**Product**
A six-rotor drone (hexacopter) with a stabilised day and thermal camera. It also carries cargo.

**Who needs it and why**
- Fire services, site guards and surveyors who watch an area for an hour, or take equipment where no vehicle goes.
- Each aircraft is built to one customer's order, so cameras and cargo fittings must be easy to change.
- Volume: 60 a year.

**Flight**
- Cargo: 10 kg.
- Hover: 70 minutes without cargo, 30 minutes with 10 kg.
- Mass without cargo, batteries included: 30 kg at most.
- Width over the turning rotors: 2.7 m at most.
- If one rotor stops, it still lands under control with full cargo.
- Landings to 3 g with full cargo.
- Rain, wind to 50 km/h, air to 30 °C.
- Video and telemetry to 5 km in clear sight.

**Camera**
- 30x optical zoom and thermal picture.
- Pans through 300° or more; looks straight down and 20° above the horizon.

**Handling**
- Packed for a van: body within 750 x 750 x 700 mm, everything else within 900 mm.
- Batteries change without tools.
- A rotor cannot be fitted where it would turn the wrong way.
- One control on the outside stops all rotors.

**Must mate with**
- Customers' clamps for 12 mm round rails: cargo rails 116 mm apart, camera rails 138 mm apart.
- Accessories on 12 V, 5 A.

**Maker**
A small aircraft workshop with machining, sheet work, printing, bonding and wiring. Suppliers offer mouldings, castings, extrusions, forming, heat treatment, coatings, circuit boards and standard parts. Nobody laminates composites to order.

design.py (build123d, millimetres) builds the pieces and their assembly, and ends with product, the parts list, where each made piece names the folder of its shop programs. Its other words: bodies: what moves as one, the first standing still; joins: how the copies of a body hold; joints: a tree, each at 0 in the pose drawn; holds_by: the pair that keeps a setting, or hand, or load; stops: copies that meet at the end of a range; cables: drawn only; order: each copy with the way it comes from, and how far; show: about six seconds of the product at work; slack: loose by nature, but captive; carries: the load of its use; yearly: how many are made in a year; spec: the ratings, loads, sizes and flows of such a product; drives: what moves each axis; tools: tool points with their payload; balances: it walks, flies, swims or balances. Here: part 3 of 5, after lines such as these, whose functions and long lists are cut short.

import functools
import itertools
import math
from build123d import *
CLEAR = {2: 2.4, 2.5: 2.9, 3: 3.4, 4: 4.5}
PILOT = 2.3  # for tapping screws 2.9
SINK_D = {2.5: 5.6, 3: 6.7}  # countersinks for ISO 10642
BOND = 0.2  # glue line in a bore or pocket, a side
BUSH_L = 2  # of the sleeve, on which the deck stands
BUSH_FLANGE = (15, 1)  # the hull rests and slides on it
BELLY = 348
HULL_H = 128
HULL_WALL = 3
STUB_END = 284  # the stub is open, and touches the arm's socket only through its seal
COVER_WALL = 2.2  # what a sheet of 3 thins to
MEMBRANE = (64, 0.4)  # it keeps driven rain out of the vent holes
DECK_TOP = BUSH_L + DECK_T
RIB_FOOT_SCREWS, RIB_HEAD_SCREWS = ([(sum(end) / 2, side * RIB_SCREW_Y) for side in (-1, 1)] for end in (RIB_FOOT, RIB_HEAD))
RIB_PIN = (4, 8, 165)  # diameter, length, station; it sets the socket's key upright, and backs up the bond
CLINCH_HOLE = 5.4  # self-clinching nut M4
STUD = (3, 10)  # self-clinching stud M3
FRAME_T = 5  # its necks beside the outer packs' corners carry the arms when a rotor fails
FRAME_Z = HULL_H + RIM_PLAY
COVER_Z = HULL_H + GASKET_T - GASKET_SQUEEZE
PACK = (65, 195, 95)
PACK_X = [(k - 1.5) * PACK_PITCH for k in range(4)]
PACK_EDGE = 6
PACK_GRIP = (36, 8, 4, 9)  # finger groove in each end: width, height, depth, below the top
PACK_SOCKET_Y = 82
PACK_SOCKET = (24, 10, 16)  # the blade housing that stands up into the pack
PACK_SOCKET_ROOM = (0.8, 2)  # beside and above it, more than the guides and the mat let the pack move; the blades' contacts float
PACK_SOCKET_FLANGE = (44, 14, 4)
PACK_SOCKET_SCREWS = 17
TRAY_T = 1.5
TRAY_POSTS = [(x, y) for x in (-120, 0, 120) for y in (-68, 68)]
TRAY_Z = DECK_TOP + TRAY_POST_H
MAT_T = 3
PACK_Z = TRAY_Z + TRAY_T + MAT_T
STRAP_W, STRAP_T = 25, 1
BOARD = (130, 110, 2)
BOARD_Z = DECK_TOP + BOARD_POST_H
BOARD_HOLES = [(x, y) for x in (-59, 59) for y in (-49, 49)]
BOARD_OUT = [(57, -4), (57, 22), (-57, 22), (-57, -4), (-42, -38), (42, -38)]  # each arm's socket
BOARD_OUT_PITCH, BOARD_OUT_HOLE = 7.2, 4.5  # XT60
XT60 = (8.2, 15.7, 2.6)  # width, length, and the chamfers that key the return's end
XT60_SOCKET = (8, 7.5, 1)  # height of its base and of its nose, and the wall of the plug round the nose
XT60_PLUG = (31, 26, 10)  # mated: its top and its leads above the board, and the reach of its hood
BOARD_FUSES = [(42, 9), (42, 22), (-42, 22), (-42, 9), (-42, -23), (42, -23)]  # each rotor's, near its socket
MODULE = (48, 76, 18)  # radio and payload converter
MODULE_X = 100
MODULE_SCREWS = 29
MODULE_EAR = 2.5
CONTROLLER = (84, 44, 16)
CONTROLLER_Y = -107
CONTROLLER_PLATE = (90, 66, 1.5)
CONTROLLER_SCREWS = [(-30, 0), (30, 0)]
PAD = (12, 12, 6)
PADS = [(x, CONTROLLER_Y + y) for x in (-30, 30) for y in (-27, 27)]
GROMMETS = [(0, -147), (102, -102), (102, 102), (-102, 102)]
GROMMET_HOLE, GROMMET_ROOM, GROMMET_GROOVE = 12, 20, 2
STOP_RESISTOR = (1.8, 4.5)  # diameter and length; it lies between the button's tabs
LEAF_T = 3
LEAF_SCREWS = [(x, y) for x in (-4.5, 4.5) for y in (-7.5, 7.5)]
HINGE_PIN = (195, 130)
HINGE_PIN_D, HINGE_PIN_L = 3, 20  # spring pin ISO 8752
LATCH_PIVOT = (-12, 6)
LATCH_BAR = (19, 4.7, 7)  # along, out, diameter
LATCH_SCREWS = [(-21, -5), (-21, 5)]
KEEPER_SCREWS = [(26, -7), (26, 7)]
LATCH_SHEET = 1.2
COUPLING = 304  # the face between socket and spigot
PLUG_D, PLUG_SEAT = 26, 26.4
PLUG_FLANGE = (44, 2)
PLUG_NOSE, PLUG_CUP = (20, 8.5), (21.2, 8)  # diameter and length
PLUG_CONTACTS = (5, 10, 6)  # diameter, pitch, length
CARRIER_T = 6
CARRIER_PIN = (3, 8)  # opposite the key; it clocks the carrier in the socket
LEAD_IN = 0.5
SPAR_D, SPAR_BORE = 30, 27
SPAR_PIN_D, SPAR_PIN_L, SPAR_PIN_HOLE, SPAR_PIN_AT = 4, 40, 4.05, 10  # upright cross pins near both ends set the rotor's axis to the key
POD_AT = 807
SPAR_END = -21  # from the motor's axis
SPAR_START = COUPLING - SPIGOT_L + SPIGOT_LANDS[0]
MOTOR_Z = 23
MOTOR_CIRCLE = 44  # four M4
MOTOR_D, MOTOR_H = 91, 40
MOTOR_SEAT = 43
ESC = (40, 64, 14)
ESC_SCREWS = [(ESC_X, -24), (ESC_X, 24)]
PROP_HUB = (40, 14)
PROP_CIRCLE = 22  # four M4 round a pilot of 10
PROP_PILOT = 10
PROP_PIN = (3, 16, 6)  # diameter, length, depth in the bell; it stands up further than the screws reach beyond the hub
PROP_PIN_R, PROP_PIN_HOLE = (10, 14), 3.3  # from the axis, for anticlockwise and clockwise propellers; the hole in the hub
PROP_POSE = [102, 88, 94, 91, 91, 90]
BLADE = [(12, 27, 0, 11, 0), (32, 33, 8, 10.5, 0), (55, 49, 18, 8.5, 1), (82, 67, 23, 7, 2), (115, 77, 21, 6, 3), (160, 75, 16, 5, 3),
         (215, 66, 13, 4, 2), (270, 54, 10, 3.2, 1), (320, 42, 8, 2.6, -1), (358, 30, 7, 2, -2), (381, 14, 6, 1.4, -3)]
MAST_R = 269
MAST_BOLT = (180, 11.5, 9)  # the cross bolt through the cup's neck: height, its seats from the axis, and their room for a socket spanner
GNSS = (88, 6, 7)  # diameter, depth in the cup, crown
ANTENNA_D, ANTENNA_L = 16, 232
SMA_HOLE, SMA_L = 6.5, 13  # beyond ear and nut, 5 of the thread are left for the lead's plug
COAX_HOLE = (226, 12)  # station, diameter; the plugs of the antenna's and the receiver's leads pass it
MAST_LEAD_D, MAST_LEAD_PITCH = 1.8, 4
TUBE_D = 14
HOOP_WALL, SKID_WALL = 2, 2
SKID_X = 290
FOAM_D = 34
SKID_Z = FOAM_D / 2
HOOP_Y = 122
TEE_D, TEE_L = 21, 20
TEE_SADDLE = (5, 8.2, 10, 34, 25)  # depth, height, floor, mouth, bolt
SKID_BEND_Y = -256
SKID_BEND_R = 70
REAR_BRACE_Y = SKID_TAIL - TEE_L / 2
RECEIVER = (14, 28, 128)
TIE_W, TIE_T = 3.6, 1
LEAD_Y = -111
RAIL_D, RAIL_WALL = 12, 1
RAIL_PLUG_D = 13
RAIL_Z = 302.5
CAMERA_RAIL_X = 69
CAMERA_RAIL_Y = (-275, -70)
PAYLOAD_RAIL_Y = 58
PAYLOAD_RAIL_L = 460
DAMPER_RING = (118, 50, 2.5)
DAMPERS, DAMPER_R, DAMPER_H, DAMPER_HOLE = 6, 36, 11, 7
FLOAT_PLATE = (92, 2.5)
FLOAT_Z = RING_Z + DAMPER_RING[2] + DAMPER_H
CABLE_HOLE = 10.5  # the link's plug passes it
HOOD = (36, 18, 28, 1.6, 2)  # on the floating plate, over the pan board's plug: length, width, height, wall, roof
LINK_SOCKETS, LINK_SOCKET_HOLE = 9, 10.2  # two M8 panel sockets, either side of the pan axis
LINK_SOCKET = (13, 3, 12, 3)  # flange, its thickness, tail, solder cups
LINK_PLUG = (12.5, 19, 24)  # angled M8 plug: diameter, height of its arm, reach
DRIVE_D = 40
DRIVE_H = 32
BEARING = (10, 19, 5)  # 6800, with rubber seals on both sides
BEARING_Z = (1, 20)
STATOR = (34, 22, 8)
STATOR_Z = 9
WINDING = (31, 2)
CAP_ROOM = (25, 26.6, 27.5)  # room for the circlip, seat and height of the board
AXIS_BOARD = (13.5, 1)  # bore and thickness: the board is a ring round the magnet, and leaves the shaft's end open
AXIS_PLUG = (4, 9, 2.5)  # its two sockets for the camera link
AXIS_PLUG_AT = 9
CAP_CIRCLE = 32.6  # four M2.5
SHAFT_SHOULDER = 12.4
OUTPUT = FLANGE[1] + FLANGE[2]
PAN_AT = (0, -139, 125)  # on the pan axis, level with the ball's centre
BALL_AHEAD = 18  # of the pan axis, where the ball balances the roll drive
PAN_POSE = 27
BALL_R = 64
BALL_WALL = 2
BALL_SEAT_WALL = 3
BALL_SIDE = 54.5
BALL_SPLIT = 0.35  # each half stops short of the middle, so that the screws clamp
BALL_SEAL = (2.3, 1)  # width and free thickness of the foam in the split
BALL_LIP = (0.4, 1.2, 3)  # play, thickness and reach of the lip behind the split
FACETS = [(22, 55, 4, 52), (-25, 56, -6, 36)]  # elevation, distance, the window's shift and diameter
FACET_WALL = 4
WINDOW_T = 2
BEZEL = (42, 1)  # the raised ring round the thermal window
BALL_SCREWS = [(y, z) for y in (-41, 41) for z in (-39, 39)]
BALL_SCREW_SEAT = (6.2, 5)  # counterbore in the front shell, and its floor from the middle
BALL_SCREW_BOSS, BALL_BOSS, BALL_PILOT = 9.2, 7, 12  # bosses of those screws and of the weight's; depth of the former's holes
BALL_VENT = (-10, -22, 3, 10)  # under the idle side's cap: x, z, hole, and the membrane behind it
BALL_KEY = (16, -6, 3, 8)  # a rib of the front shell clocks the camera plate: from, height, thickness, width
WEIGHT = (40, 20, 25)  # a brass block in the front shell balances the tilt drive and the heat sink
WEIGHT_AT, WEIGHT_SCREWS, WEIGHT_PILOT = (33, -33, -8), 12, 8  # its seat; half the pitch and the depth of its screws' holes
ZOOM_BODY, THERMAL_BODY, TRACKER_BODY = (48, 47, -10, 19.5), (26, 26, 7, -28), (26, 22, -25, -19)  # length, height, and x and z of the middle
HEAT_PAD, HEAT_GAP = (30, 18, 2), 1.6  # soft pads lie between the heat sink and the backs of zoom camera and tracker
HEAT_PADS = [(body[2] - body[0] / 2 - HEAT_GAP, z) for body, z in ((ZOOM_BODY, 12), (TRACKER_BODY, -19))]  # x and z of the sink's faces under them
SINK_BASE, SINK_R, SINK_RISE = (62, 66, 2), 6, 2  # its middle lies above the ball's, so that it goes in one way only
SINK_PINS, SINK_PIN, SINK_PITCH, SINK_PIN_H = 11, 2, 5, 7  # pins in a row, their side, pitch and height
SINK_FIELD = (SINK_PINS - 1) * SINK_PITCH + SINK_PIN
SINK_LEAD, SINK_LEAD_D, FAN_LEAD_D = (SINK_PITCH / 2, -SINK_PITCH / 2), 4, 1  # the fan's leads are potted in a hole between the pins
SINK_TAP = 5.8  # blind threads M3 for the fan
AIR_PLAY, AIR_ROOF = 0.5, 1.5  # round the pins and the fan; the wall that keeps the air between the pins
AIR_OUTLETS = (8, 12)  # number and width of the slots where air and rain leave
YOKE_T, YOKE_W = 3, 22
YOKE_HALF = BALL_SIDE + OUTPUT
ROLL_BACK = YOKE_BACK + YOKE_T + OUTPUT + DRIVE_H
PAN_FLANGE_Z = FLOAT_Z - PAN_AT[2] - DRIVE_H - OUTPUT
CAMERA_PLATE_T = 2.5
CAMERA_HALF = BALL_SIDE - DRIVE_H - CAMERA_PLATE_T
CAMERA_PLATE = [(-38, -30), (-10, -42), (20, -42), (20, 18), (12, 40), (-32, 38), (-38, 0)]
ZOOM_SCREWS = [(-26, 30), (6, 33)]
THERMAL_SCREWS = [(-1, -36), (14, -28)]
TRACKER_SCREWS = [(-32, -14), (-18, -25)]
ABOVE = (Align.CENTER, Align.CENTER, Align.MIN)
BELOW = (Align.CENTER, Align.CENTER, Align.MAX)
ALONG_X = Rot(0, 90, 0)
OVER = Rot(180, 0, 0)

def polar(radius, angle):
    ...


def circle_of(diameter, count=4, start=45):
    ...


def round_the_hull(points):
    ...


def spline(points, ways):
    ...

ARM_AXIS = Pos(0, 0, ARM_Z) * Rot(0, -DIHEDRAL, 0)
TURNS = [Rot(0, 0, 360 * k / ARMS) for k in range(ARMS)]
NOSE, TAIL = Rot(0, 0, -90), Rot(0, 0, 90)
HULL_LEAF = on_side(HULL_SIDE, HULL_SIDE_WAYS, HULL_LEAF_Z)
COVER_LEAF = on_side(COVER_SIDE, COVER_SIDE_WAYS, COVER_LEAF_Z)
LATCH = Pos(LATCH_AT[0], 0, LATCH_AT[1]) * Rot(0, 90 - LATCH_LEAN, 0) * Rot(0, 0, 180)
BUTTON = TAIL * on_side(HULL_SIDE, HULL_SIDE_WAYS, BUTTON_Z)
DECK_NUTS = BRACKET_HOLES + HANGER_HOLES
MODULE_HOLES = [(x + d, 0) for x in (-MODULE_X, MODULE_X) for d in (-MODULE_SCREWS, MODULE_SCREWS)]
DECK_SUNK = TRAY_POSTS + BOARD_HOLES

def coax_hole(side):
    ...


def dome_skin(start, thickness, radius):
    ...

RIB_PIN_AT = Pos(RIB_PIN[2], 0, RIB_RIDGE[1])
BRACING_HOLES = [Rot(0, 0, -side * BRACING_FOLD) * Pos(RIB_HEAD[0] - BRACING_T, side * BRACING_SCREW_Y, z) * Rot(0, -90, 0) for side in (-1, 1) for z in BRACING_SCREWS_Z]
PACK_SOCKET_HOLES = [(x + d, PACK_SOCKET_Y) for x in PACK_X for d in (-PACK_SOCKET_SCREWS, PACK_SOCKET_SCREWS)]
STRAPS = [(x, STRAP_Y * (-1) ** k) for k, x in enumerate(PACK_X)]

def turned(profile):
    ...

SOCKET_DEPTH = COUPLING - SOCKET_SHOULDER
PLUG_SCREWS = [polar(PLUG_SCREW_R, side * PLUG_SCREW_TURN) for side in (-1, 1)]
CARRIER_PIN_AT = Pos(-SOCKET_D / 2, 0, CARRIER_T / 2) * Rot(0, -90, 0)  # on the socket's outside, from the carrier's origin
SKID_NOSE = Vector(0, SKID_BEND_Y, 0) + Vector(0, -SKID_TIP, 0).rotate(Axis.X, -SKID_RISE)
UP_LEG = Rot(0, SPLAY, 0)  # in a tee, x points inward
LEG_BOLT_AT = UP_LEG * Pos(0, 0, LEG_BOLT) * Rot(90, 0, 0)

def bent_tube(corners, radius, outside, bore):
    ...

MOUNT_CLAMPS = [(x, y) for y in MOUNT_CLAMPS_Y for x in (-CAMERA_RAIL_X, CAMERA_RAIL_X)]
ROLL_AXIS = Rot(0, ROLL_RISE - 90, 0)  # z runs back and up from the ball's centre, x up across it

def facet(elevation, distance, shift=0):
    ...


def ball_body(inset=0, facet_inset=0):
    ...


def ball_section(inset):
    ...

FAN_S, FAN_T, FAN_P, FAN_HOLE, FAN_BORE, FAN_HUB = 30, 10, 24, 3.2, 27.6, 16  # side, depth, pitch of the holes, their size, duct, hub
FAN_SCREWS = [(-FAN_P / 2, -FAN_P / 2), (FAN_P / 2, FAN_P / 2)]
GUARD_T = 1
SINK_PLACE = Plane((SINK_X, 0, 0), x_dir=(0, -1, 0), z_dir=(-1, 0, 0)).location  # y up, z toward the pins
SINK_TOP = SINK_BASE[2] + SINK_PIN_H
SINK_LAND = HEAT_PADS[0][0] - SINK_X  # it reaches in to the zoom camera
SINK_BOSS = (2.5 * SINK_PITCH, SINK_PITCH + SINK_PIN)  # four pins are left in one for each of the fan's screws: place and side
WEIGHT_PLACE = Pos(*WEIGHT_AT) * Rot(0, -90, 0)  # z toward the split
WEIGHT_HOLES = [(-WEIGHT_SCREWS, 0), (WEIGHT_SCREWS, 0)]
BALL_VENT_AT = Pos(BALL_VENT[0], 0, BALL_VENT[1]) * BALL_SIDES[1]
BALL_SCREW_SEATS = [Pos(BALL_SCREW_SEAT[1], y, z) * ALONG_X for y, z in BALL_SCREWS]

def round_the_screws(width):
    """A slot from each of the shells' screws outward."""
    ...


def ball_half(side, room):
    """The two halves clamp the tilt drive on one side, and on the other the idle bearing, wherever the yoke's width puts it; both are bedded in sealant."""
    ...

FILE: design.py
def make_front_shell():
    inside, eyes = ball_body(BALL_WALL, FACET_WALL), round_the_screws(BALL_SCREW_BOSS + 2 * BALL_LIP[0])
    bosses, (play, lip, reach) = [WEIGHT_PLACE * Pos(x, y, 0) for x, y in WEIGHT_HOLES], BALL_LIP
    with BuildPart() as room:
        add(inside)
        with Locations(*bosses):
            Cylinder(BALL_BOSS / 2, BALL_R, align=BELOW, mode=Mode.SUBTRACT)
        with Locations((BALL_KEY[0], CAMERA_HALF + CAMERA_PLATE_T - BOND, BALL_KEY[1])):
            Box(BALL_R, BALL_KEY[3], BALL_KEY[2], align=(Align.MIN, Align.MAX, Align.CENTER), mode=Mode.SUBTRACT)
    half = ball_half(1, room.part)
    with BuildPart() as shell:
        add(half)
        for inset, end in ((BALL_WALL / 2, BALL_SPLIT), (BALL_WALL + play, -reach)):  # the lip's root, then the lip
            with BuildSketch(Plane.YZ.offset(reach)):
                add(ball_section(inset))
                add(ball_section(BALL_WALL + play + lip), mode=Mode.SUBTRACT)
                Rectangle(2 * BALL_R, DRIVE_D + 2 * BALL_SEAT_WALL + 1, mode=Mode.SUBTRACT)
                add(eyes, mode=Mode.SUBTRACT)
            extrude(amount=end - reach)
        with Locations(*bosses):
            Hole(PILOT / 2, WEIGHT_PILOT)
        with Locations(*BALL_SCREW_SEATS):
            Hole(CLEAR[3] / 2, BALL_SCREW_SEAT[1])
            Cylinder(BALL_SCREW_SEAT[0] / 2, BALL_R, align=ABOVE, mode=Mode.SUBTRACT)
        with Locations(facet(*FACETS[1][:3])):
            Cone(BEZEL[0] / 2 + BEZEL[1], BEZEL[0] / 2, BEZEL[1], align=ABOVE)
        for elevation, distance, shift, window in FACETS:
            with Locations(facet(elevation, distance + BEZEL[1], shift)):
                CounterBoreHole(window / 2 - 2, window / 2 + BOND, BEZEL[1] + WINDOW_T + 0.5, BEZEL[1] + FACET_WALL + 2)
    return shell.part


def make_rear_shell():
    """A bulkhead takes the heat sink; behind it the fan's air runs through the pins, and out all round"""
    inside, sink = ball_body(BALL_WALL, FACET_WALL), Plane(SINK_PLACE)
    floor, roof, (outlets, outlet_w) = SINK_BASE[2] + BALL_WALL, SINK_TOP + AIR_PLAY, AIR_OUTLETS
    with BuildPart() as room:
        add(inside)
        split(bisect_by=sink, keep=Keep.BOTTOM)
    with BuildPart() as duct:
        add(inside)
        split(bisect_by=sink.offset(floor))
        with BuildSketch(sink.offset(roof)):
            Circle(BALL_R)
        extrude(amount=AIR_ROOF, mode=Mode.SUBTRACT)
    half = ball_half(-1, room.part)
    with BuildPart() as shell:
        add(half)
        add(duct.part, mode=Mode.SUBTRACT)
        with BuildSketch(sink), Locations((0, SINK_RISE)):
            RectangleRounded(SINK_BASE[0] + 2 * AIR_PLAY, SINK_BASE[1] + 2 * AIR_PLAY, SINK_R + AIR_PLAY)
        extrude(amount=SINK_BASE[2], mode=Mode.SUBTRACT)
        for side, depth in ((SINK_FIELD, floor), (FAN_S, BALL_R)):
            with BuildSketch(sink):
                RectangleRounded(side + 2 * AIR_PLAY, side + 2 * AIR_PLAY, 2 * AIR_PLAY)
            extrude(amount=depth, mode=Mode.SUBTRACT)
        with BuildSketch(sink.offset(floor)), PolarLocations(BALL_R / 2, outlets):
            Rectangle(BALL_R / 2, outlet_w, align=(Align.MIN, Align.CENTER))
        extrude(amount=roof - floor + 2 * AIR_ROOF, mode=Mode.SUBTRACT)
        with Locations(*[Pos(-BALL_SPLIT, y, z) * ALONG_X for y, z in BALL_SCREWS]):
            Hole(PILOT / 2, BALL_PILOT)
        with Locations(BALL_VENT_AT):
            Hole(BALL_VENT[2] / 2, BALL_WALL + 1)
    return shell.part


def make_heat_sink():
    with BuildPart() as sink:
        with BuildSketch(), Locations((0, SINK_RISE)):
            RectangleRounded(*SINK_BASE[:2], SINK_R)
        extrude(amount=SINK_BASE[2])
        with BuildSketch(), Locations((0, HEAT_PADS[0][1])):
            RectangleRounded(*HEAT_PAD[:2], 0.5)
        extrude(amount=-SINK_LAND)
        with BuildSketch():
            with GridLocations(SINK_PITCH, SINK_PITCH, SINK_PINS, SINK_PINS):
                Rectangle(SINK_PIN, SINK_PIN)
            with Locations(*[(side * SINK_BOSS[0], side * SINK_BOSS[0]) for side in (1, -1)]):
                Rectangle(SINK_BOSS[1], SINK_BOSS[1])
        extrude(amount=SINK_TOP)
        with Locations(*[(x, y, SINK_TOP) for x, y in FAN_SCREWS]):
            Hole(3 / 2, SINK_TAP + 0.8)
        with Locations((*SINK_LEAD, SINK_BASE[2])):
            Hole(SINK_LEAD_D / 2, SINK_BASE[2])
    return sink.part


def make_ball_seal():
    """One half of the split's seal, from the tilt drive to the idle bearing, with an eye round each screw."""
    outside, inside, eyes = ball_section(0), ball_section(BALL_SEAL[0]), round_the_screws(BALL_SCREW_BOSS)
    with BuildPart() as seal:
        with BuildSketch():
            add(outside)
            add(inside, mode=Mode.SUBTRACT)
            add(eyes)
            add(outside, mode=Mode.INTERSECT)
            with Locations(*BALL_SCREWS):
                Circle(CLEAR[3] / 2, mode=Mode.SUBTRACT)
            Polygon((BALL_R, DRIVE_D / 2), (BALL_R, BALL_R + 1), (-BALL_R, BALL_R + 1), (-BALL_R, BEARING[1] / 2), (0, BEARING[1] / 2), (0, DRIVE_D / 2), align=None, mode=Mode.INTERSECT)
        extrude(amount=BALL_SEAL[1])
    return seal.part


def make_balance_weight():
    with BuildPart() as weight:
        Box(*WEIGHT, align=ABOVE)
        with Locations(*[(x, y, WEIGHT[2]) for x, y in WEIGHT_HOLES]):
            Hole(CLEAR[3] / 2)
    return weight.part


def make_camera_plate():
    with BuildPart() as plate:  # seen from the tilt drive's far side: x forward, y up
        with BuildSketch() as outline:
            Polygon(*CAMERA_PLATE, align=None)
            fillet(outline.vertices(), 4)
            with Locations((AXIS_PLUG_AT, 0)):
                Circle(CABLE_HOLE / 2, mode=Mode.SUBTRACT)
            with Locations((BALL_KEY[0] - LEAD_IN, BALL_KEY[1])):
                Rectangle(BALL_R, BALL_KEY[2] + 2 * BOND, align=(Align.MIN, Align.CENTER), mode=Mode.SUBTRACT)
            with Locations(*ZOOM_SCREWS, *THERMAL_SCREWS, *TRACKER_SCREWS):
                Circle(CLEAR[2.5] / 2, mode=Mode.SUBTRACT)
        extrude(amount=CAMERA_PLATE_T)
        with Locations(*[(x, y, CAMERA_PLATE_T) for x, y in circle_of(CAP_CIRCLE)]):
            CounterSinkHole(CLEAR[2.5] / 2, SINK_D[2.5] / 2, counter_sink_angle=90)
    return plate.part


# ---------------------------------------------------------------- bought: motors and propellers

def ring(outside, bore, start, end):
    return turned([(bore, start), (outside, start), (outside, end), (bore, end)])


MOTOR_STACK = (81, 12, 32)  # diameter, from, to
MOTOR_SLOTS, MOTOR_POLES = 36, 42
MOTOR_BEARING = (12, 24, 6)  # 6901
MOTOR_BEARING_Z = (2, 26)
BELL_WALL = 1.8


def make_motor_base():
    bore, width = MOTOR_BEARING[1:]
    low, high = MOTOR_BEARING_Z
    blank = turned([(bore, 0), (68, 0), (68, 6), (34, 6), (34, MOTOR_STACK[1]), (30, MOTOR_STACK[1]), (30, high + width), (bore, high + width), (bore, high),
                    (bore - 3, high), (bore - 3, low + width), (bore, low + width)])
    with BuildPart() as base:
        add(blank)
        with Locations(*circle_of(MOTOR_CIRCLE)):
            Cylinder(4 / 2, 6, align=ABOVE, mode=Mode.SUBTRACT)
    return base.part


def make_motor_stator():
    outside, start, end = MOTOR_STACK
    with BuildPart() as stator:
        with BuildSketch(Plane.XY.offset(start)):
            Circle(outside / 2)
            Circle(15, mode=Mode.SUBTRACT)
            with PolarLocations(outside / 2, MOTOR_SLOTS):
                Rectangle(18, 1.6, mode=Mode.SUBTRACT)
            with PolarLocations(22.5, 6):
                Circle(5, mode=Mode.SUBTRACT)
        extrude(amount=end - start)
    return stator.part


def make_motor_winding():
    """One of the two winding heads."""
    return turned([(62, 0), (79, 0), (79, 2), (77, 3), (64, 3), (62, 2)])


def make_motor_bearing():
    return ring(MOTOR_BEARING[1], MOTOR_BEARING[0] + 0.02, 0, MOTOR_BEARING[2])


def make_motor_bell():
    shaft, inside = MOTOR_BEARING[0], MOTOR_D - 2 * BELL_WALL
    low, high = MOTOR_BEARING_Z
    blank = turned([(0, 0.5), (shaft + 3, 0.5), (shaft + 3, low - 0.05), (shaft, low - 0.05), (shaft, high + MOTOR_BEARING[2] + 0.05), (shaft + 3, high + MOTOR_BEARING[2] + 0.05),
                    (shaft + 3, 33.5), (34, 33.5), (40, MOTOR_H - 3), (inside, MOTOR_H - 3), (inside, 9), (MOTOR_D, 9), (MOTOR_D, MOTOR_H - 2), (MOTOR_D - 4, MOTOR_H),
                    (40, MOTOR_H), (36, MOTOR_SEAT), (PROP_PILOT, MOTOR_SEAT), (PROP_PILOT, MOTOR_SEAT + 5), (0, MOTOR_SEAT + 5)])
    with BuildPart() as bell:
        add(blank)
        with BuildSketch(Plane.XY.offset(MOTOR_H)):  # cooling windows
            with PolarLocations(32, 6):
                SlotOverall(22, 11, rotation=90)
        extrude(amount=-3, mode=Mode.SUBTRACT)
        with Locations(*[(x, y, MOTOR_SEAT) for x, y in circle_of(PROP_CIRCLE)]):
            Hole(4 / 2, 9)
        with Locations(*[(0, side * r, MOTOR_SEAT) for r in PROP_PIN_R for side in (-1, 1)]):  # pins stand in one pair only, by the rotor's hand
            Hole(PROP_PIN[0] / 2, PROP_PIN[2] + 1)
    return bell.part


def make_motor_magnets():
    outside, start, end = MOTOR_STACK
    with BuildPart() as magnets:
        with BuildSketch(Plane.XY.offset(start)):
            Circle(MOTOR_D / 2 - BELL_WALL)
            Circle(outside / 2 + 0.5, mode=Mode.SUBTRACT)
            with PolarLocations(outside / 2, MOTOR_POLES):
                Rectangle(5, 1, mode=Mode.SUBTRACT)
        extrude(amount=end - start)
    return magnets.part


def blade_section(radius, chord, angle, thickness, droop):
    """A cambered foil whose nose points to +y; at the root it fills out to an oval."""
    foil, points = min(1, (radius - BLADE[0][0]) / 60), []
    for k in range(13):
        c, s = polar(1, 360 * k / 12)
        height = thickness / 2 * s * (1 + 0.45 * foil * c) + 0.04 * foil * chord * (s * s - 0.5)
        points.append(Vector(0, chord / 2 * c, height).rotate(Axis.X, angle) + Vector(radius, 0, PROP_HUB[1] / 2 + droop))
    return Wire([Edge.make_spline(side, parameters=list(range(7))) for side in (points[:7], points[6:])])


def keyed_propeller(pin_r):
    """An anticlockwise propeller with holes for the motor's pins, so far from its axis."""
    blade = Solid.make_loft([blade_section(*row) for row in BLADE])
    with BuildPart() as propeller:
        Cylinder(PROP_HUB[0] / 2, PROP_HUB[1], align=ABOVE)
        with PolarLocations(0, 2):
            add(blade)
        Cylinder(PROP_PILOT / 2 + 0.02, PROP_HUB[1], align=ABOVE, mode=Mode.SUBTRACT)
        with Locations(*circle_of(PROP_CIRCLE)):
            Cylinder(2.1, PROP_HUB[1], align=ABOVE, mode=Mode.SUBTRACT)
        with Locations((0, -pin_r), (0, pin_r)):
            Cylinder(PROP_PIN_HOLE / 2, PROP_HUB[1], align=ABOVE, mode=Mode.SUBTRACT)
    return propeller.part


def make_anticlockwise_propeller():
    return keyed_propeller(PROP_PIN_R[0])


def make_clockwise_propeller():
    return mirror(keyed_propeller(PROP_PIN_R[1]), Plane.XZ)


# ---------------------------------------------------------------- bought: electrics

def case(size, edge, tapped=(), thread=3, depth=5):
    """A cased unit that stands on z = 0, with tapped holes in its underside."""
    with BuildPart() as unit:
        Box(*size, align=ABOVE)
        fillet(unit.edges().filter_by(Axis.Z), edge)
        for x, y in tapped:
            with Locations((x, y, 0)):
                Cylinder(thread / 2, depth, align=ABOVE, mode=Mode.SUBTRACT)
    return unit.part


ESC_HOLES = [(0, y) for _, y in ESC_SCREWS]


def make_arm_tube():
    length = POD_AT + SPAR_END - SPAR_START
    blank = ring(SPAR_D, SPAR_BORE, 0, length)
    with BuildPart() as spar:
        add(blank)
        with Locations(*[Pos(0, 0, z) * ALONG_X for z in (SPAR_PIN_AT, length - SPAR_PIN_AT)]):
            Cylinder(SPAR_PIN_HOLE / 2, 2 * SPAR_D, mode=Mode.SUBTRACT)
    return spar.part


def make_speed_controller():
    return case(ESC, 3, ESC_HOLES)


def make_flight_controller():
    return case(CONTROLLER, 4, CONTROLLER_SCREWS)


def make_module():
    box = case(MODULE, 3)
    with BuildPart() as module:
        add(box)
        with BuildSketch():
            RectangleRounded(2 * MODULE_SCREWS + 8, 14, 3)
            with GridLocations(2 * MODULE_SCREWS, 0, 2, 1):
                Circle(CLEAR[3] / 2, mode=Mode.SUBTRACT)
        extrude(amount=MODULE_EAR)
    return module.part


def make_battery_pack():
    box, (beside, above), (width, height, depth, below) = case(PACK, PACK_EDGE), PACK_SOCKET_ROOM, PACK_GRIP
    with BuildPart() as pack:
        add(box)
        chamfer(pack.faces().sort_by(Axis.Z)[-1].edges(), 3)
        with Locations((0, PACK_SOCKET_Y, 0)):
            Box(PACK_SOCKET[0] + 2 * beside, PACK_SOCKET[1] + 2 * beside, PACK_SOCKET[2] - TRAY_T - MAT_T + above, align=ABOVE, mode=Mode.SUBTRACT)
        with Locations((0, 0, PACK[2] - below)), GridLocations(0, PACK[1], 1, 2):
            Box(width, 2 * depth, height, mode=Mode.SUBTRACT)
    return pack.part


def make_battery_socket():
    with BuildPart() as socket:
        Box(*PACK_SOCKET, align=ABOVE)
        chamfer(socket.faces().sort_by(Axis.Z)[-1].edges(), 1)
        Box(*PACK_SOCKET_FLANGE, align=BELOW)
        Box(PACK_SOCKET[0], PACK_SOCKET_FLANGE[1], 12, align=BELOW)
        with GridLocations(2 * PACK_SOCKET_SCREWS, 0, 2, 1):
            Cylinder(3 / 2, PACK_SOCKET_FLANGE[2], align=BELOW, mode=Mode.SUBTRACT)
    return socket.part


def make_battery_strap():
    height = PACK_Z + PACK[2] - TRAY_Z
    with BuildPart() as strap:
        with BuildSketch(Plane.XZ):
            with Locations((0, height / 2)):
                RectangleRounded(PACK[0] + 2 * STRAP_T, height + 2 * STRAP_T, 1.2)
                Rectangle(PACK[0], height, mode=Mode.SUBTRACT)
        extrude(amount=STRAP_W / 2, both=True)
    return strap.part


def make_arm_plug():
    """Nose and cup have room for the tolerances of the coupling; the contacts in them float."""
    (flange, flange_t), (nose, length), (contact, pitch, reach) = PLUG_FLANGE, PLUG_NOSE, PLUG_CONTACTS
    tip = -flange_t - length
    blank = turned([(0, tip), (nose - 2, tip), (nose, tip + 1), (nose, -flange_t), (flange, -flange_t), (flange, 0), (PLUG_D, 0), (PLUG_D, 10), (0, 10)])
    with BuildPart() as plug:
        add(blank)
        with Locations(*PLUG_SCREWS):
            Cylinder(CLEAR[3] / 2, flange_t, align=BELOW, mode=Mode.SUBTRACT)
        with Locations((0, 0, tip)), GridLocations(0, pitch, 1, 2):
            Cylinder(contact / 2 + 0.05, reach, align=ABOVE, mode=Mode.SUBTRACT)
    return plug.part


def make_hull_plug():
    (flange, flange_t), (cup, depth), (contact, pitch, reach) = PLUG_FLANGE, PLUG_CUP, PLUG_CONTACTS
    floor = CARRIER_T + flange_t
    blank = turned([(0, -8), (PLUG_D, -8), (PLUG_D, CARRIER_T), (flange, CARRIER_T), (flange, floor), (PLUG_D, floor), (PLUG_D, floor + depth), (cup + 2, floor + depth),
                    (cup, floor + depth - 1.5), (cup, floor), (0, floor)])
    with BuildPart() as plug:
        add(blank)
        with Locations(*[(x, y, floor) for x, y in PLUG_SCREWS]):
            Cylinder(CLEAR[3] / 2, flange_t, align=BELOW, mode=Mode.SUBTRACT)
        with Locations((0, 0, floor)), GridLocations(0, pitch, 1, 2):
            Cylinder(contact / 2, reach, align=ABOVE)
    return plug.part

def make_gnss_receiver():
    outside, depth, crown = GNSS
    with BuildPart() as puck:
        with BuildSketch(Plane.XZ):
            with BuildLine():
                Polyline((0, crown), (0, -depth), (outside / 2, -depth), (outside / 2, 0))
                add(spline([(outside / 2, 0), (outside / 2 - 10, crown - 2), (0, crown)], [(-0.3, 1), (-1, 0)]))
            make_face()
        revolve(axis=Axis.Z)
    return puck.part


def make_antenna():
    """It hangs from z = 0 on its SMA bulkhead thread."""
    return turned([(0, -ANTENNA_L), (ANTENNA_D - 2, -ANTENNA_L), (ANTENNA_D, 1 - ANTENNA_L), (ANTENNA_D, -10), (10, -8), (10, 0), (6.35, 0), (6.35, SMA_L), (0, SMA_L)])


def hexagon(flats, bore, start, end):
    with BuildPart() as piece:
        with BuildSketch(Plane.XY.offset(start)):
            RegularPolygon(flats / 2, 6, major_radius=False)
            Circle(bore / 2, mode=Mode.SUBTRACT)
        extrude(amount=end - start)
    return piece.part


def make_receiver():
    return case(RECEIVER, 2)


def band(circles, width, thickness):
    """A tie drawn tight round circles (x, y, radius)."""
    outlines = [Wire.make_convex_hull([Edge.make_circle(r + grow).moved(Pos(x, y)) for x, y, r in circles]) for grow in (thickness, 0.01)]
    with BuildPart() as tie:
        extrude(Face(outlines[0], [outlines[1]]), width / 2, both=True)
    return tie.part


RECEIVER_X = -(TUBE_D + RECEIVER[0]) / 2


def make_cable_tie():
    corners = [(RECEIVER_X + x * (RECEIVER[0] / 2 - 2), y * (RECEIVER[1] / 2 - 2), 2) for x in (-1, 1) for y in (-1, 1)]
    return band([(0, 0, TUBE_D / 2), *corners], TIE_W, TIE_T)


def make_lead_strap():
    return band([(0, 0, TUBE_D / 2), (8, -HOOP_Y - LEAD_Y, 4)], 10, 1.5)


def make_video_plug():
    with BuildPart() as plug:
        Box(19, 10, 14, align=ABOVE)
        fillet(plug.edges(), 2)
        with Locations((1, 0, 14)):
            Cone(5, 3, 18, align=ABOVE)
        with Locations((-9.5, 0, 6)):
            Box(12.5, 5, 9, align=(Align.MAX, Align.CENTER, Align.CENTER))
    return plug.part


def make_power_plug():
    return case((10, 9, 18), 2)


PANEL_PUSH_BUTTON_BARREL = 12  # barrel thread, major diameter
PANEL_PUSH_BUTTON_HEAD = 14  # head diameter
PANEL_PUSH_BUTTON_HEAD_H = 1.5  # head height
PANEL_PUSH_BUTTON_BUTTON = 9  # button diameter
PANEL_PUSH_BUTTON_RAISE = 0.3  # how far the button stands above the head
PANEL_PUSH_BUTTON_TRAVEL = 1.5  # button travel
PANEL_PUSH_BUTTON_THREAD_L = 12  # threaded length behind the panel's front
PANEL_PUSH_BUTTON_DEPTH = 18  # depth behind the panel's front, without the tabs
PANEL_PUSH_BUTTON_TABS = [[-2.5, 0], [2.5, 0]]  # tabs' places, x and y
PANEL_PUSH_BUTTON_TAB_L = 5  # tab length
PANEL_PUSH_BUTTON_NUT = 14  # nut across flats
PANEL_PUSH_BUTTON_PANEL = 2  # panel thickness for which the nut is drawn
PANEL_PUSH_BUTTON_RING = []  # diameter of the light ring, on lit sizes


def make_panel_push_button_body():
    with BuildPart() as body:
        with Locations((0, 0, PANEL_PUSH_BUTTON_HEAD_H / 2)):
            Cylinder(PANEL_PUSH_BUTTON_HEAD / 2, PANEL_PUSH_BUTTON_HEAD_H)
        chamfer(body.edges().sort_by(Axis.Z)[-1], 0.8)
        with Locations((0, 0, -PANEL_PUSH_BUTTON_THREAD_L / 2)):
            Cylinder(PANEL_PUSH_BUTTON_BARREL / 2, PANEL_PUSH_BUTTON_THREAD_L)
        with Locations((0, 0, -PANEL_PUSH_BUTTON_DEPTH / 2)):
            Cylinder(PANEL_PUSH_BUTTON_BARREL / 2 - 1, PANEL_PUSH_BUTTON_DEPTH)  # plastic switch block
        with Locations(*[(x, y, -PANEL_PUSH_BUTTON_DEPTH - PANEL_PUSH_BUTTON_TAB_L / 2) for x, y in PANEL_PUSH_BUTTON_TABS]):
            Box(0.5, 2.2 if PANEL_PUSH_BUTTON_BARREL < 14 else 2.8, PANEL_PUSH_BUTTON_TAB_L)
        with Locations(*[Location((x, y, -PANEL_PUSH_BUTTON_DEPTH - PANEL_PUSH_BUTTON_TAB_L + 2), (0, 90, 0)) for x, y in PANEL_PUSH_BUTTON_TABS]):
            Cylinder(0.6, 1, mode=Mode.SUBTRACT)
        for ring in PANEL_PUSH_BUTTON_RING:  # light ring round the button
            with Locations((0, 0, PANEL_PUSH_BUTTON_HEAD_H)):
                Cylinder(ring / 2, 0.5, mode=Mode.SUBTRACT)
        with Locations((0, 0, PANEL_PUSH_BUTTON_HEAD_H - 2.6 - PANEL_PUSH_BUTTON_TRAVEL)):
            Cylinder(PANEL_PUSH_BUTTON_BUTTON / 2 + 0.1, 9, align=(Align.CENTER, Align.CENTER, Align.MIN), mode=Mode.SUBTRACT)
    return body.part


def make_panel_push_button_button():
    with BuildPart() as button:
        with Locations((0, 0, PANEL_PUSH_BUTTON_HEAD_H - 2.5)):
            Cylinder(PANEL_PUSH_BUTTON_BUTTON / 2, 2.5 + PANEL_PUSH_BUTTON_RAISE, align=(Align.CENTER, Align.CENTER, Align.MIN))
        fillet(button.edges().sort_by(Axis.Z)[-1], 0.25)
    return button.part


def make_panel_push_button_nut():
    with BuildPart() as nut:
        with BuildSketch(Plane.XY.offset(-PANEL_PUSH_BUTTON_PANEL)):
            RegularPolygon(PANEL_PUSH_BUTTON_NUT / 2, 6, major_radius=False)
            Circle(PANEL_PUSH_BUTTON_BARREL / 2 + 0.04, mode=Mode.SUBTRACT)
        extrude(amount=-3)
    return nut.part


def make_grommet():
    """Its flange lies on the belly; the barb goes through."""
    return turned([(8, -GROMMET_GROOVE - 3), (11, -GROMMET_GROOVE - 3), (15, -GROMMET_GROOVE), (GROMMET_HOLE, -GROMMET_GROOVE), (GROMMET_HOLE, 0), (16, 0), (16, 1), (15, 2), (8, 2)])


def make_vent_membrane():
    return dome_skin(COVER_WALL + 0.05, MEMBRANE[1], MEMBRANE[0] / 2)


def lead_seal(hole, panel, leads):
    """A slit rubber plug that is laid round its leads (diameter, place) and pressed into a hole."""
    blank = turned([(0, -panel), (1.1 * hole, -panel), (1.1 * hole, 0), (hole + 4, 0), (hole + 4, 1), (hole, 3), (0, 3)])
    with BuildPart() as seal:
        add(blank)
        for d, y in leads:
            with Locations((0, y, 3)):
                Hole(d / 2)
    return seal.part


def make_wire_seal():
    return lead_seal(COAX_HOLE[1], 6, [(MAST_LEAD_D, side * MAST_LEAD_PITCH / 2) for side in (-1, 1)])


def xt60_section(inset=0):
    width, length, key = XT60
    with BuildSketch() as section:
        Rectangle(width - 2 * inset, length - 2 * inset)
        chamfer(section.vertices().group_by(Axis.Y)[0], key - inset / 2)
    return section.sketch


def make_rotor_socket():
    base, nose, wall = XT60_SOCKET
    outside, inside = xt60_section(), xt60_section(wall)
    with BuildPart() as socket:
        extrude(outside, base)
        extrude(inside, base + nose)
        with GridLocations(0, BOARD_OUT_PITCH, 1, 2):
            Cylinder(BOARD_OUT_HOLE / 2 - 0.1, BOARD[2] + 1, align=BELOW)
    return socket.part


def make_rotor_plug():
    """Its leads leave the hood toward +x, the supply on the left; its contacts are left out"""
    (base, nose, wall), (top, leads, reach) = XT60_SOCKET, XT60_PLUG
    outside, inside = xt60_section(), xt60_section(wall)
    with BuildPart() as plug:
        with BuildSketch(Plane.XY.offset(base)):
            add(outside)
        extrude(amount=top - base)
        with BuildSketch(Plane.YZ), Locations((0, leads)):
            RectangleRounded(XT60[1], 2 * (top - leads), 2)
        extrude(amount=reach)
        extrude(inside, base + nose + 0.5, mode=Mode.SUBTRACT)
    return plug.part


LINK_MOUTH = LINK_SOCKET[1] - 7  # the floor of the socket's thread M8


def make_link_socket():
    flange, flange_t, tail, cups = LINK_SOCKET
    return turned([(0, -tail - cups), (5, -tail - cups), (5, -tail), (10, -tail), (10, 0), (flange, 0), (flange, flange_t), (8, flange_t), (8, LINK_MOUTH), (0, LINK_MOUTH)])


def make_link_plug():
    """It lies as in its socket; its lead leaves toward -y."""
    (d, high, reach), seat = LINK_PLUG, LINK_SOCKET[1]
    blank = turned([(0, LINK_MOUTH + 1), (8, LINK_MOUTH + 1), (8, seat), (d, seat), (d, high + d / 2 - 2), (d - 4, high + d / 2), (0, high + d / 2)])
    with BuildPart() as plug:
        add(blank)
        with Locations(Pos(0, 0, high) * Rot(90, 0, 0)):
            Cone(d / 2 - 1, d / 2 - 2.5, reach, align=ABOVE)
    return plug.part


def make_potting(bore, length, leads, d):
    with BuildPart() as potting:
        with BuildSketch():
            Circle(bore / 2 - 0.02)
            with Locations(*[(x, 0) for x in leads]):
                Circle(d / 2, mode=Mode.SUBTRACT)
        extrude(amount=length)
    return potting.part


# ---------------------------------------------------------------- bought: gimbal

def make_gimbal_stator():
    outside, bore, stack = STATOR
    with BuildPart() as stator:
        with BuildSketch(Plane.XY.offset(STATOR_Z)):
            Circle(outside / 2)
            Circle(bore / 2, mode=Mode.SUBTRACT)
            with PolarLocations(bore / 2, 12, 15):
                Rectangle(7, 1.2, mode=Mode.SUBTRACT)
        extrude(amount=stack)
    return stator.part


def make_gimbal_winding():
    return ring(WINDING[0], STATOR[1] + 2, 0, WINDING[1])


def make_gimbal_rotor():
    """Its hub spaces the two bearings."""
    low, high, outside = BEARING_Z[0] + BEARING[2], BEARING_Z[1], STATOR[1] - 0.8
    return turned([(BEARING[0], low), (SHAFT_SHOULDER, low), (SHAFT_SHOULDER, STATOR_Z - 1), (outside, STATOR_Z - 1), (outside, STATOR_Z + STATOR[2] + 1),
                   (SHAFT_SHOULDER, STATOR_Z + STATOR[2] + 1), (SHAFT_SHOULDER, high), (BEARING[0], high)])


def make_axis_board():
    blank = ring(CAP_ROOM[1] - 2 * BOND, AXIS_BOARD[0], 0, AXIS_BOARD[1])
    with BuildPart() as board:
        add(blank)
        with Locations((0, 0, AXIS_BOARD[1])), GridLocations(2 * AXIS_PLUG_AT, 0, 2, 1):
            Box(*AXIS_PLUG, align=ABOVE)
    return board.part


def make_fan():
    with BuildPart() as fan:
        with BuildSketch():
            RectangleRounded(FAN_S, FAN_S, 2.5)
            Circle(FAN_BORE / 2, mode=Mode.SUBTRACT)
            Circle(FAN_HUB / 2)
            with GridLocations(FAN_P, FAN_P, 2, 2):
                Circle(FAN_HOLE / 2, mode=Mode.SUBTRACT)
        extrude(amount=FAN_T)
        with PolarLocations((FAN_BORE + FAN_HUB) / 4, 3):
            Box((FAN_BORE - FAN_HUB) / 2 + 1, 2, 1.8, align=ABOVE)
        with PolarLocations(FAN_HUB / 2 + 2, 7), Locations(Pos(0, 0, 6) * Rot(40, 0, 0)):
            Box(6, 7, 0.7)
    return fan.part


def make_fan_guard():
    with BuildPart() as guard:
        with BuildSketch():
            RectangleRounded(FAN_S, FAN_S, 2.5)
            for radius, mode in ((FAN_BORE / 2, Mode.SUBTRACT), (11, Mode.ADD), (10, Mode.SUBTRACT), (7, Mode.ADD)):
                Circle(radius, mode=mode)
            with PolarLocations(0, 2, angular_range=180):
                Rectangle(FAN_S, 1.2)
            with GridLocations(FAN_P, FAN_P, 2, 2):
                Circle(FAN_HOLE / 2, mode=Mode.SUBTRACT)
        extrude(amount=GUARD_T)
    return guard.part


def make_outer_ring():
    _, outside, width = BEARING
    return turned([(13, 0.3), (16.1, 0.3), (16.1, 0), (outside, 0), (outside, width), (16.1, width), (16.1, width - 0.3), (13, width - 0.3)])


EXTERNAL_CIRCLIP_T = 1  # ring thickness
EXTERNAL_CIRCLIP_LUG = 3.3  # height of the lugs, across the ring
EXTERNAL_CIRCLIP_B = 1.8  # ring's width opposite the gap
EXTERNAL_CIRCLIP_HOLE = 1.5  # plier holes
EXTERNAL_CIRCLIP_WIDE = 3.0  # width of a lug, along the ring
EXTERNAL_CIRCLIP_GROOVE = 9.6  # groove diameter
EXTERNAL_CIRCLIP_GAP = 2.4  # gap between the lugs, fitted


def make_external_circlip_ring():
    inner = EXTERNAL_CIRCLIP_GROOVE / 2  # it sits on the groove's floor
    across = EXTERNAL_CIRCLIP_GAP / 2 + EXTERNAL_CIRCLIP_WIDE / 2  # from the middle to a plier hole
    with BuildPart() as ring:
        with BuildSketch() as flat:
            with Locations((0, 0.2 * EXTERNAL_CIRCLIP_B)):
                Circle(inner + 0.8 * EXTERNAL_CIRCLIP_B)  # off centre: the ring thins towards its lugs
            with Locations((-across, -0.6 * inner), (across, -0.6 * inner)):
                Rectangle(EXTERNAL_CIRCLIP_WIDE, inner + EXTERNAL_CIRCLIP_LUG, align=(Align.CENTER, Align.MAX))
            Circle(inner + EXTERNAL_CIRCLIP_LUG, mode=Mode.INTERSECT)
            Circle(inner, mode=Mode.SUBTRACT)
            Rectangle(EXTERNAL_CIRCLIP_GAP, inner + 2 * EXTERNAL_CIRCLIP_LUG, align=(Align.CENTER, Align.MAX), mode=Mode.SUBTRACT)
            fillet(flat.vertices(), 0.15 * EXTERNAL_CIRCLIP_B)
            down = math.sqrt((inner + EXTERNAL_CIRCLIP_LUG - EXTERNAL_CIRCLIP_HOLE) ** 2 - across**2)
            with Locations((-across, -down), (across, -down)):
                Circle(EXTERNAL_CIRCLIP_HOLE / 2, mode=Mode.SUBTRACT)  # for the pliers
        extrude(amount=EXTERNAL_CIRCLIP_T)
    return ring.part


def camera_body(length, height, x, z, screws):
    with BuildPart() as unit:
        with Locations((x, 0, z)):
            Box(length, 2 * CAMERA_HALF, height)
        chamfer(unit.edges().filter_by(Axis.Y), 1.5)
        with Locations(*[Pos(sx, CAMERA_HALF, sz) * Rot(-90, 0, 0) for sx, sz in screws]):
            Hole(2.5 / 2, 4.5)
    return unit.part


def lens(outside, length):
    return turned([(0, 0), (outside, 0), (outside, length), (outside - 4, length), (outside - 8, length - 3), (outside / 2, length - 1.5), (0, length - 1)])


def make_zoom_camera():
    body, barrel = camera_body(*ZOOM_BODY, ZOOM_SCREWS), lens(30, 22)
    with BuildPart() as camera:
        add(body)
        with Locations(Pos(14, 0, 27.5) * ALONG_X):
            add(barrel)
        with Locations((14, 0, 8)):
            Box(32, 16, 8, align=(Align.MIN, Align.CENTER, Align.CENTER))  # the rangefinder
    return camera.part


def make_thermal_camera():
    body, barrel = camera_body(*THERMAL_BODY, THERMAL_SCREWS), lens(24, 18)
    with BuildPart() as camera:
        add(body)
        with Locations(Pos(20, 0, -29) * ALONG_X):
            add(barrel)
    return camera.part


def make_video_tracker():
    return camera_body(*TRACKER_BODY, TRACKER_SCREWS)


def make_window(d):
    return turned([(0, 0), (d, 0), (d, WINDOW_T), (0, WINDOW_T)])


def make_damper():
    low, high = -DAMPER_RING[2], DAMPER_H + FLOAT_PLATE[1]
    return turned([(3, low - 2), (9, low - 2), (11, low), (DAMPER_HOLE, low), (DAMPER_HOLE, 0), (11, 0), (15, 3.5), (15, DAMPER_H - 3.5), (11, DAMPER_H), (DAMPER_HOLE, DAMPER_H),
                   (DAMPER_HOLE, high), (11, high), (9, high + 2), (3, high + 2), (3, DAMPER_H), (11, DAMPER_H - 4), (11, 4), (3, 0)])


# ---------------------------------------------------------------- bought: latch, sleeves and fasteners

def make_hinge_pin():
    wall, lead_in, slot = 0.6, 0.6, 0.36
    with BuildPart() as pin:
        Cylinder(HINGE_PIN_D / 2, HINGE_PIN_L, align=BELOW)
        chamfer(pin.edges().filter_by(GeomType.CIRCLE), lead_in, wall / 2)
        Cylinder(HINGE_PIN_D / 2 - wall, HINGE_PIN_L, align=BELOW, mode=Mode.SUBTRACT)
        Box(slot, HINGE_PIN_D, HINGE_PIN_L, align=(Align.CENTER, Align.MAX, Align.MAX), mode=Mode.SUBTRACT)
    return pin.part


def make_latch_bracket():
    (x, z), sheet = LATCH_PIVOT, LATCH_SHEET
    with BuildPart() as bracket:
        with Locations((x - 4, 0, 0)):
            Box(18, 17, sheet, align=ABOVE)
        with BuildSketch(Plane.XZ):
            with Locations((x, z)):
                Circle(4)
                Rectangle(8, z, align=(Align.CENTER, Align.MAX))
        extrude(amount=5.5, both=True)
        with Locations((x, 0, sheet)):
            Box(10, 8.4, 12, align=ABOVE, mode=Mode.SUBTRACT)
        with Locations(Pos(x, 0, z) * Rot(90, 0, 0)):
            Cylinder(1.5, 12)
        with Locations(*LATCH_SCREWS):
            Cylinder(CLEAR[3] / 2, sheet, align=ABOVE, mode=Mode.SUBTRACT)
    return bracket.part


def make_latch_handle():
    (x, z), (bar_x, bar_z, bar) = LATCH_PIVOT, LATCH_BAR
    with BuildPart() as handle:
        with BuildSketch(Plane.XZ):
            with Locations((x, z)):
                Circle(4.5)
            Polygon((x, z - 2.5), (bar_x, bar_z - 2.5), (bar_x + 13, bar_z + 4), (bar_x + 12, bar_z + 7), (bar_x, bar_z + 2.5), (x, z + 2.5), align=None)
            with Locations((x, z)):
                Circle(1.55, mode=Mode.SUBTRACT)
        extrude(amount=4, both=True)
        with Locations(Pos(bar_x, 0, bar_z) * Rot(90, 0, 0)):
            Cylinder(bar / 2, 18)
    return handle.part


def make_latch_keeper():
    (bar_x, bar_z, bar), sheet = LATCH_BAR, LATCH_SHEET
    with BuildPart() as keeper:
        with BuildSketch(Plane.XZ):  # two horns that the handle's bar drops behind
            with Locations((bar_x - 5.5, 0)):
                Rectangle(3.2, bar_z + 3.5, align=Align.MIN)
            with Locations((bar_x, bar_z)):
                Circle(bar / 2 - 0.3, mode=Mode.SUBTRACT)
        extrude(amount=9, both=True)
        Box(80, 8.6, 30, mode=Mode.SUBTRACT)
        with Locations((bar_x + 2.5, 0, 0)):
            Box(16, 21, sheet, align=ABOVE)
        with Locations(*KEEPER_SCREWS):
            Cylinder(CLEAR[3] / 2, sheet, align=ABOVE, mode=Mode.SUBTRACT)
    return keeper.part


MID_FOAM_L = HOOP_Y - TEE_L / 2
TAIL_FOAM_L = REAR_BRACE_Y - HOOP_Y - TEE_L


def foam(length):
    return turned([(TUBE_D, 0), (FOAM_D - 4, 0), (FOAM_D, 2), (FOAM_D, length - 2), (FOAM_D - 4, length), (TUBE_D, length)])


def make_nose_foam():
    return bent_tube([(0, -HOOP_Y - TEE_L / 2, 0), (0, SKID_BEND_Y, 0), SKID_NOSE], SKID_BEND_R, FOAM_D, TUBE_D + 0.02)


def tube_plug(bore, head):
    ribs = [corner for z in (-10, -7, -4) for corner in ((bore - 1, z), (bore + 0.6, z + 1.5), (bore + 0.6, z + 2), (bore - 1, z + 2))]
    return turned([(0, -10), *ribs, (bore - 1, 0), (head, 0), (head, 1.5), (head - 3, 3), (0, 3.5)])


def make_skid_plug():
    return tube_plug(TUBE_D - 2 * SKID_WALL, TUBE_D)


def make_rail_plug():
    return tube_plug(RAIL_D - 2 * RAIL_WALL, RAIL_PLUG_D)


HEADS = {"ISO4762": {2: (3.8, 2, 1.5), 3: (5.5, 3, 2.5), 4: (7, 4, 3)}, "ISO7380": {2.5: (4.7, 1.4, 1.5), 3: (5.7, 1.65, 2), 4: (7.6, 2.2, 2.5)},
         "ISO10642": {2.5: (5.6, 1.55, 1.5), 3: (6.7, 1.86, 2)}, "TAPPING": {2.9: (5.5, 2.4, 2)}}  # head, its height, key


def make_screw(name):
    kind, size = name.split()
    d, length = (float(n) for n in size.lstrip("M").split("x"))
    head, high, key = HEADS[kind][d]
    tip = [(0, -length), (0.2 * d, -length), (d, 0.8 * d - length)] if kind == "TAPPING" else [(0, -length), (0.76 * d, -length), (d, 0.12 * d - length)]
    top = {"ISO4762": [(d, 0), (head, 0), (head, 0.9 * high), (0.9 * head, high), (0, high)],
           "ISO7380": [(d, 0), (head, 0), (head, 0.15 * high), (0.8 * head, 0.65 * high), (0.5 * head, high), (0, high)],
           "TAPPING": [(d, 0), (head, 0), (head, 0.55 * high), (0.65 * head, high), (0, high)],
           "ISO10642": [(d, (d - head) / 2), (head, 0), (0, 0)]}[kind]
    blank = turned(tip + top)
    with BuildPart() as screw:
        add(blank)
        with BuildSketch(Plane.XY.offset(top[-1][1])):
            if kind == "TAPPING":
                with PolarLocations(0, 2, angular_range=180):
                    Rectangle(3, 0.7)
            else:
                RegularPolygon(key / 2, 6, major_radius=False)
        extrude(amount=-0.45 * d, mode=Mode.SUBTRACT)
    return screw.part


def make_clinch_nut():
    return turned([(4, -0.9), (CLINCH_HOLE, -0.9), (CLINCH_HOLE, 0), (7.9, 0), (7.9, 2), (4, 2)])


def make_stud():
    d, length = STUD
    return turned([(0, 0), (d, 0), (d, length - 0.12 * d), (0.76 * d, length), (0, length)])


def make_o_ring():
    with BuildPart() as seal:
        Torus(22, 1)
    return seal.part


def pin(d, length):
    return turned([(0, 0), (0.8 * d, 0), (d, 0.1 * d), (d, length - 0.1 * d), (0.8 * d, length), (0, length)])


# ---------------------------------------------------------------- where each copy lies

HULL = Pos(0, 0, BELLY)
COVER = HULL * Pos(0, 0, COVER_Z)
ARM = [HULL * turn * ARM_AXIS for turn in TURNS]
COLLAR = [arm * Pos(COUPLING, 0, 0) * ALONG_X for arm in ARM]
JOINT = [collar * Rot(0, 0, 180 * k) for k, collar in enumerate(COLLAR)]  # the key lies above or below, by the rotor's hand
POD = [arm * Pos(POD_AT, 0, 0) for arm in ARM]
MOTOR = [pod * Pos(0, 0, MOTOR_Z) for pod in POD]
ROTOR = [motor * Rot(0, 0, pose) for motor, pose in zip(MOTOR, PROP_POSE)]
MAST = [HULL * TURNS[0], HULL * TURNS[3]]
TEE = {side: Pos(side * SKID_X, 0, SKID_Z) * Rot(0, 0, 90 + 90 * side) for side in (1, -1)}
ALONG_Y = Rot(-90, 0, 0)
UPRIGHT = Rot(90, 0, 0)
PAN = Pos(*PAN_AT) * Rot(0, 0, PAN_POSE - 90)
BALL = PAN * Pos(BALL_AHEAD, 0, 0)
SINK = BALL * SINK_PLACE
YOKE = BALL * ROLL_AXIS
SIDES = [Rot(-90, 0, 0), Rot(90, 0, 0)]
DRIVES = [PAN * Pos(0, 0, PAN_FLANGE_Z + OUTPUT), YOKE * Pos(0, 0, ROLL_BACK - DRIVE_H), BALL * Pos(0, BALL_SIDE, 0) * UPRIGHT]
PAN_CAP = Pos(PAN_AT[0], PAN_AT[1], FLOAT_Z - DRIVE_H)
CASES = [PAN_CAP, DRIVES[1], DRIVES[2]]
SHAFTS = [DRIVES[0], DRIVES[1], *[YOKE * side * Pos(0, 0, BALL_SIDE) * OVER for side in SIDES]]
SIDE_CAPS = [YOKE * side * Pos(0, 0, YOKE_HALF + YOKE_T) * Rot(0, 0, turn) for side, turn in zip(SIDES, (-90, 90))]
MOUNT = Pos(PAN_AT[0], PAN_AT[1], 0)
CAMERA_SIDE = BALL * Pos(0, CAMERA_HALF + CAMERA_PLATE_T, 0) * UPRIGHT
REAR_LEG = {side: Pos(0, HOOP_Y, 0) * TEE[side] * UP_LEG for side in TEE}
FRONT_LEG = Pos(0, -HOOP_Y, 0) * TEE[1] * UP_LEG

ROTOR_OUT = [HULL * Pos(x, y, BOARD_Z + BOARD[2]) * Rot(0, 0, 180 * (x < 0)) for x, y in BOARD_OUT]
HOOD_AT = MOUNT * Pos(0, 0, FLOAT_Z + FLOAT_PLATE[1])
LINK_PORTS = [HOOD_AT * Pos(side * LINK_SOCKETS, 0, HOOD[2]) for side in (1, -1)]  # supply and data


def at(places, points, z=0, turn=Pos()):
    return [place * Pos(x, y, z) * turn for place in (places if isinstance(places, list) else [places]) for x, y in points]


def up(places, z, turn=Pos()):
    return at(places, [(0, 0)], z, turn)


FLOOR = Pos()
BRACE_BOLTS = [Pos(side * (SKID_X - TEE_SADDLE[4]), y, SKID_Z) * UPRIGHT for y in (-HOOP_Y, REAR_BRACE_Y) for side in (1, -1)]
LEG_BOLTS = [Pos(0, y, 0) * tee * LEG_BOLT_AT for y in (-HOOP_Y, HOOP_Y) for tee in TEE.values()]  # the last one holds the altimeter too
MAST_BOLTS = [mast * Pos(MAST_R, 0, MAST_BOLT[0]) * ALONG_X for mast in MAST]
CAMERA_RAILS = [Pos(x, CAMERA_RAIL_Y[0], RAIL_Z) * ALONG_Y for x in (-CAMERA_RAIL_X, CAMERA_RAIL_X)]
PAYLOAD_RAILS = [Pos(-PAYLOAD_RAIL_L / 2, y, RAIL_Z) * ALONG_X for y in (-PAYLOAD_RAIL_Y, PAYLOAD_RAIL_Y)]
CLAMPS = [Pos(x, y, RAIL_Z) * Rot(0, 0, 180 * (x < 0)) * UPRIGHT for x, y in MOUNT_CLAMPS]
AT = {
    "Hull": [HULL], "Cover": [COVER], "Vent cap": [COVER], "Vent membrane": [COVER], "Gasket": up(HULL, HULL_H),
    "Hull leaf": [HULL * NOSE], "Hull leaf backing": [HULL * NOSE], "Cover leaf": [COVER * NOSE], "Cover leaf backing": [COVER * NOSE],
    "Hinge pin": [HULL * NOSE * Pos(HINGE_PIN[0], -HINGE_PIN_L / 2, HINGE_PIN[1]) * UPRIGHT],
    "Fitting screw": at([HULL * NOSE * HULL_LEAF, COVER * NOSE * COVER_LEAF], LEAF_SCREWS, LEAF_T) + at(HULL * TAIL * LATCH, LATCH_SCREWS, LATCH_SHEET),
    "Keeper screw": at(HULL * TAIL * LATCH, KEEPER_SCREWS, LATCH_SHEET),
    "Latch pad": [HULL * TAIL], "Latch backing": [HULL * TAIL], "Keeper pad": [COVER * TAIL], "Keeper backing": [COVER * TAIL],
    "Latch bracket": [HULL * TAIL * LATCH], "Latch handle": [HULL * TAIL * LATCH], "Latch keeper": [HULL * TAIL * LATCH],
    "Stop resistor": [HULL * BUTTON * Pos(-STOP_RESISTOR[1] / 2, 0, -PANEL_PUSH_BUTTON_DEPTH - 1.3) * ALONG_X],
    "Stop button body": [HULL * BUTTON], "Stop button": [HULL * BUTTON], "Stop button nut": up(HULL * BUTTON, PANEL_PUSH_BUTTON_PANEL - HULL_WALL - 0.2),
    "Deck": up(HULL, BUSH_L), "Belly bush": at(HULL, round_the_hull(RIB_FOOT_SCREWS) + DECK_NUTS), "Grommet": at(HULL, GROMMETS, 0, OVER),
    "Deck nut": at(HULL, DECK_NUTS, DECK_TOP), "Module stud": at(HULL, MODULE_HOLES, BUSH_L),
    "Wire seal": [mast * coax_hole(side) for mast, side in zip(MAST, (1, -1))],
    "Rib": ARM, "Rib screw": at(HULL, round_the_hull(RIB_FOOT_SCREWS), -BUSH_FLANGE[1], OVER), "Socket pin": [arm * RIB_PIN_AT * Pos(0, 0, -RIB_PIN[1]) for arm in ARM],
    "Frame brace": [HULL * NOSE, HULL * TAIL], "Frame brace screw": [HULL * end * hole for end in (NOSE, TAIL) for hole in BRACING_HOLES],
    "Top frame": up(HULL, FRAME_Z), "Frame screw": at(HULL, round_the_hull(RIB_HEAD_SCREWS), FRAME_Z + FRAME_T), "Rotor socket": ROTOR_OUT, "Rotor plug": ROTOR_OUT,
    "Rotor fuse": at(HULL, BOARD_FUSES, BOARD_Z + BOARD[2]),
    "Tray post": at(HULL, TRAY_POSTS, DECK_TOP), "Board post": at(HULL, BOARD_HOLES, DECK_TOP), "Post screw": at(HULL, DECK_SUNK, BUSH_L, OVER),
    "Power board": up(HULL, BOARD_Z), "Radio": [HULL * Pos(-MODULE_X, 0, DECK_TOP)], "Payload converter": [HULL * Pos(MODULE_X, 0, DECK_TOP)],
    "Damping pad": at(HULL, PADS, DECK_TOP), "Controller plate": [HULL * Pos(0, CONTROLLER_Y, DECK_TOP + PAD[2])],
    "Flight controller": [HULL * Pos(0, CONTROLLER_Y, DECK_TOP + PAD[2] + CONTROLLER_PLATE[2])],
    "Board screw": at(HULL, BOARD_HOLES, BOARD_Z + BOARD[2]), "Module nut": at(HULL, MODULE_HOLES, DECK_TOP + MODULE_EAR),
    "Controller screw": at(HULL * Pos(0, CONTROLLER_Y, 0), CONTROLLER_SCREWS, DECK_TOP + PAD[2], OVER),
    "Battery tray": up(HULL, TRAY_Z), "Battery mat": up(HULL, TRAY_Z + TRAY_T), "Battery socket": at(HULL, [(x, PACK_SOCKET_Y) for x in PACK_X], TRAY_Z),
    "Tray screw with thread lock": at(HULL, PACK_SOCKET_HOLES + TRAY_POSTS, TRAY_Z + TRAY_T),
    "Battery pack": at(HULL, [(x, 0) for x in PACK_X], PACK_Z), "Battery strap": at(HULL, STRAPS, TRAY_Z),
    "Pack guide": [HULL * turn * Pos(0, 0, TRAY_Z + TRAY_T) for turn in TURNS[::3]],

    "Arm socket": JOINT, "Stub seal": up(JOINT, STUB_END - COUPLING), "Plug carrier": up(JOINT, -SOCKET_DEPTH), "Hull plug": up(JOINT, -SOCKET_DEPTH),
    "Carrier pin": up(JOINT, -SOCKET_DEPTH, CARRIER_PIN_AT * Pos(0, 0, -CARRIER_PIN[1])), "Carrier screw": at(JOINT, PLUG_SCREWS, CARRIER_T + PLUG_FLANGE[1] - SOCKET_DEPTH),
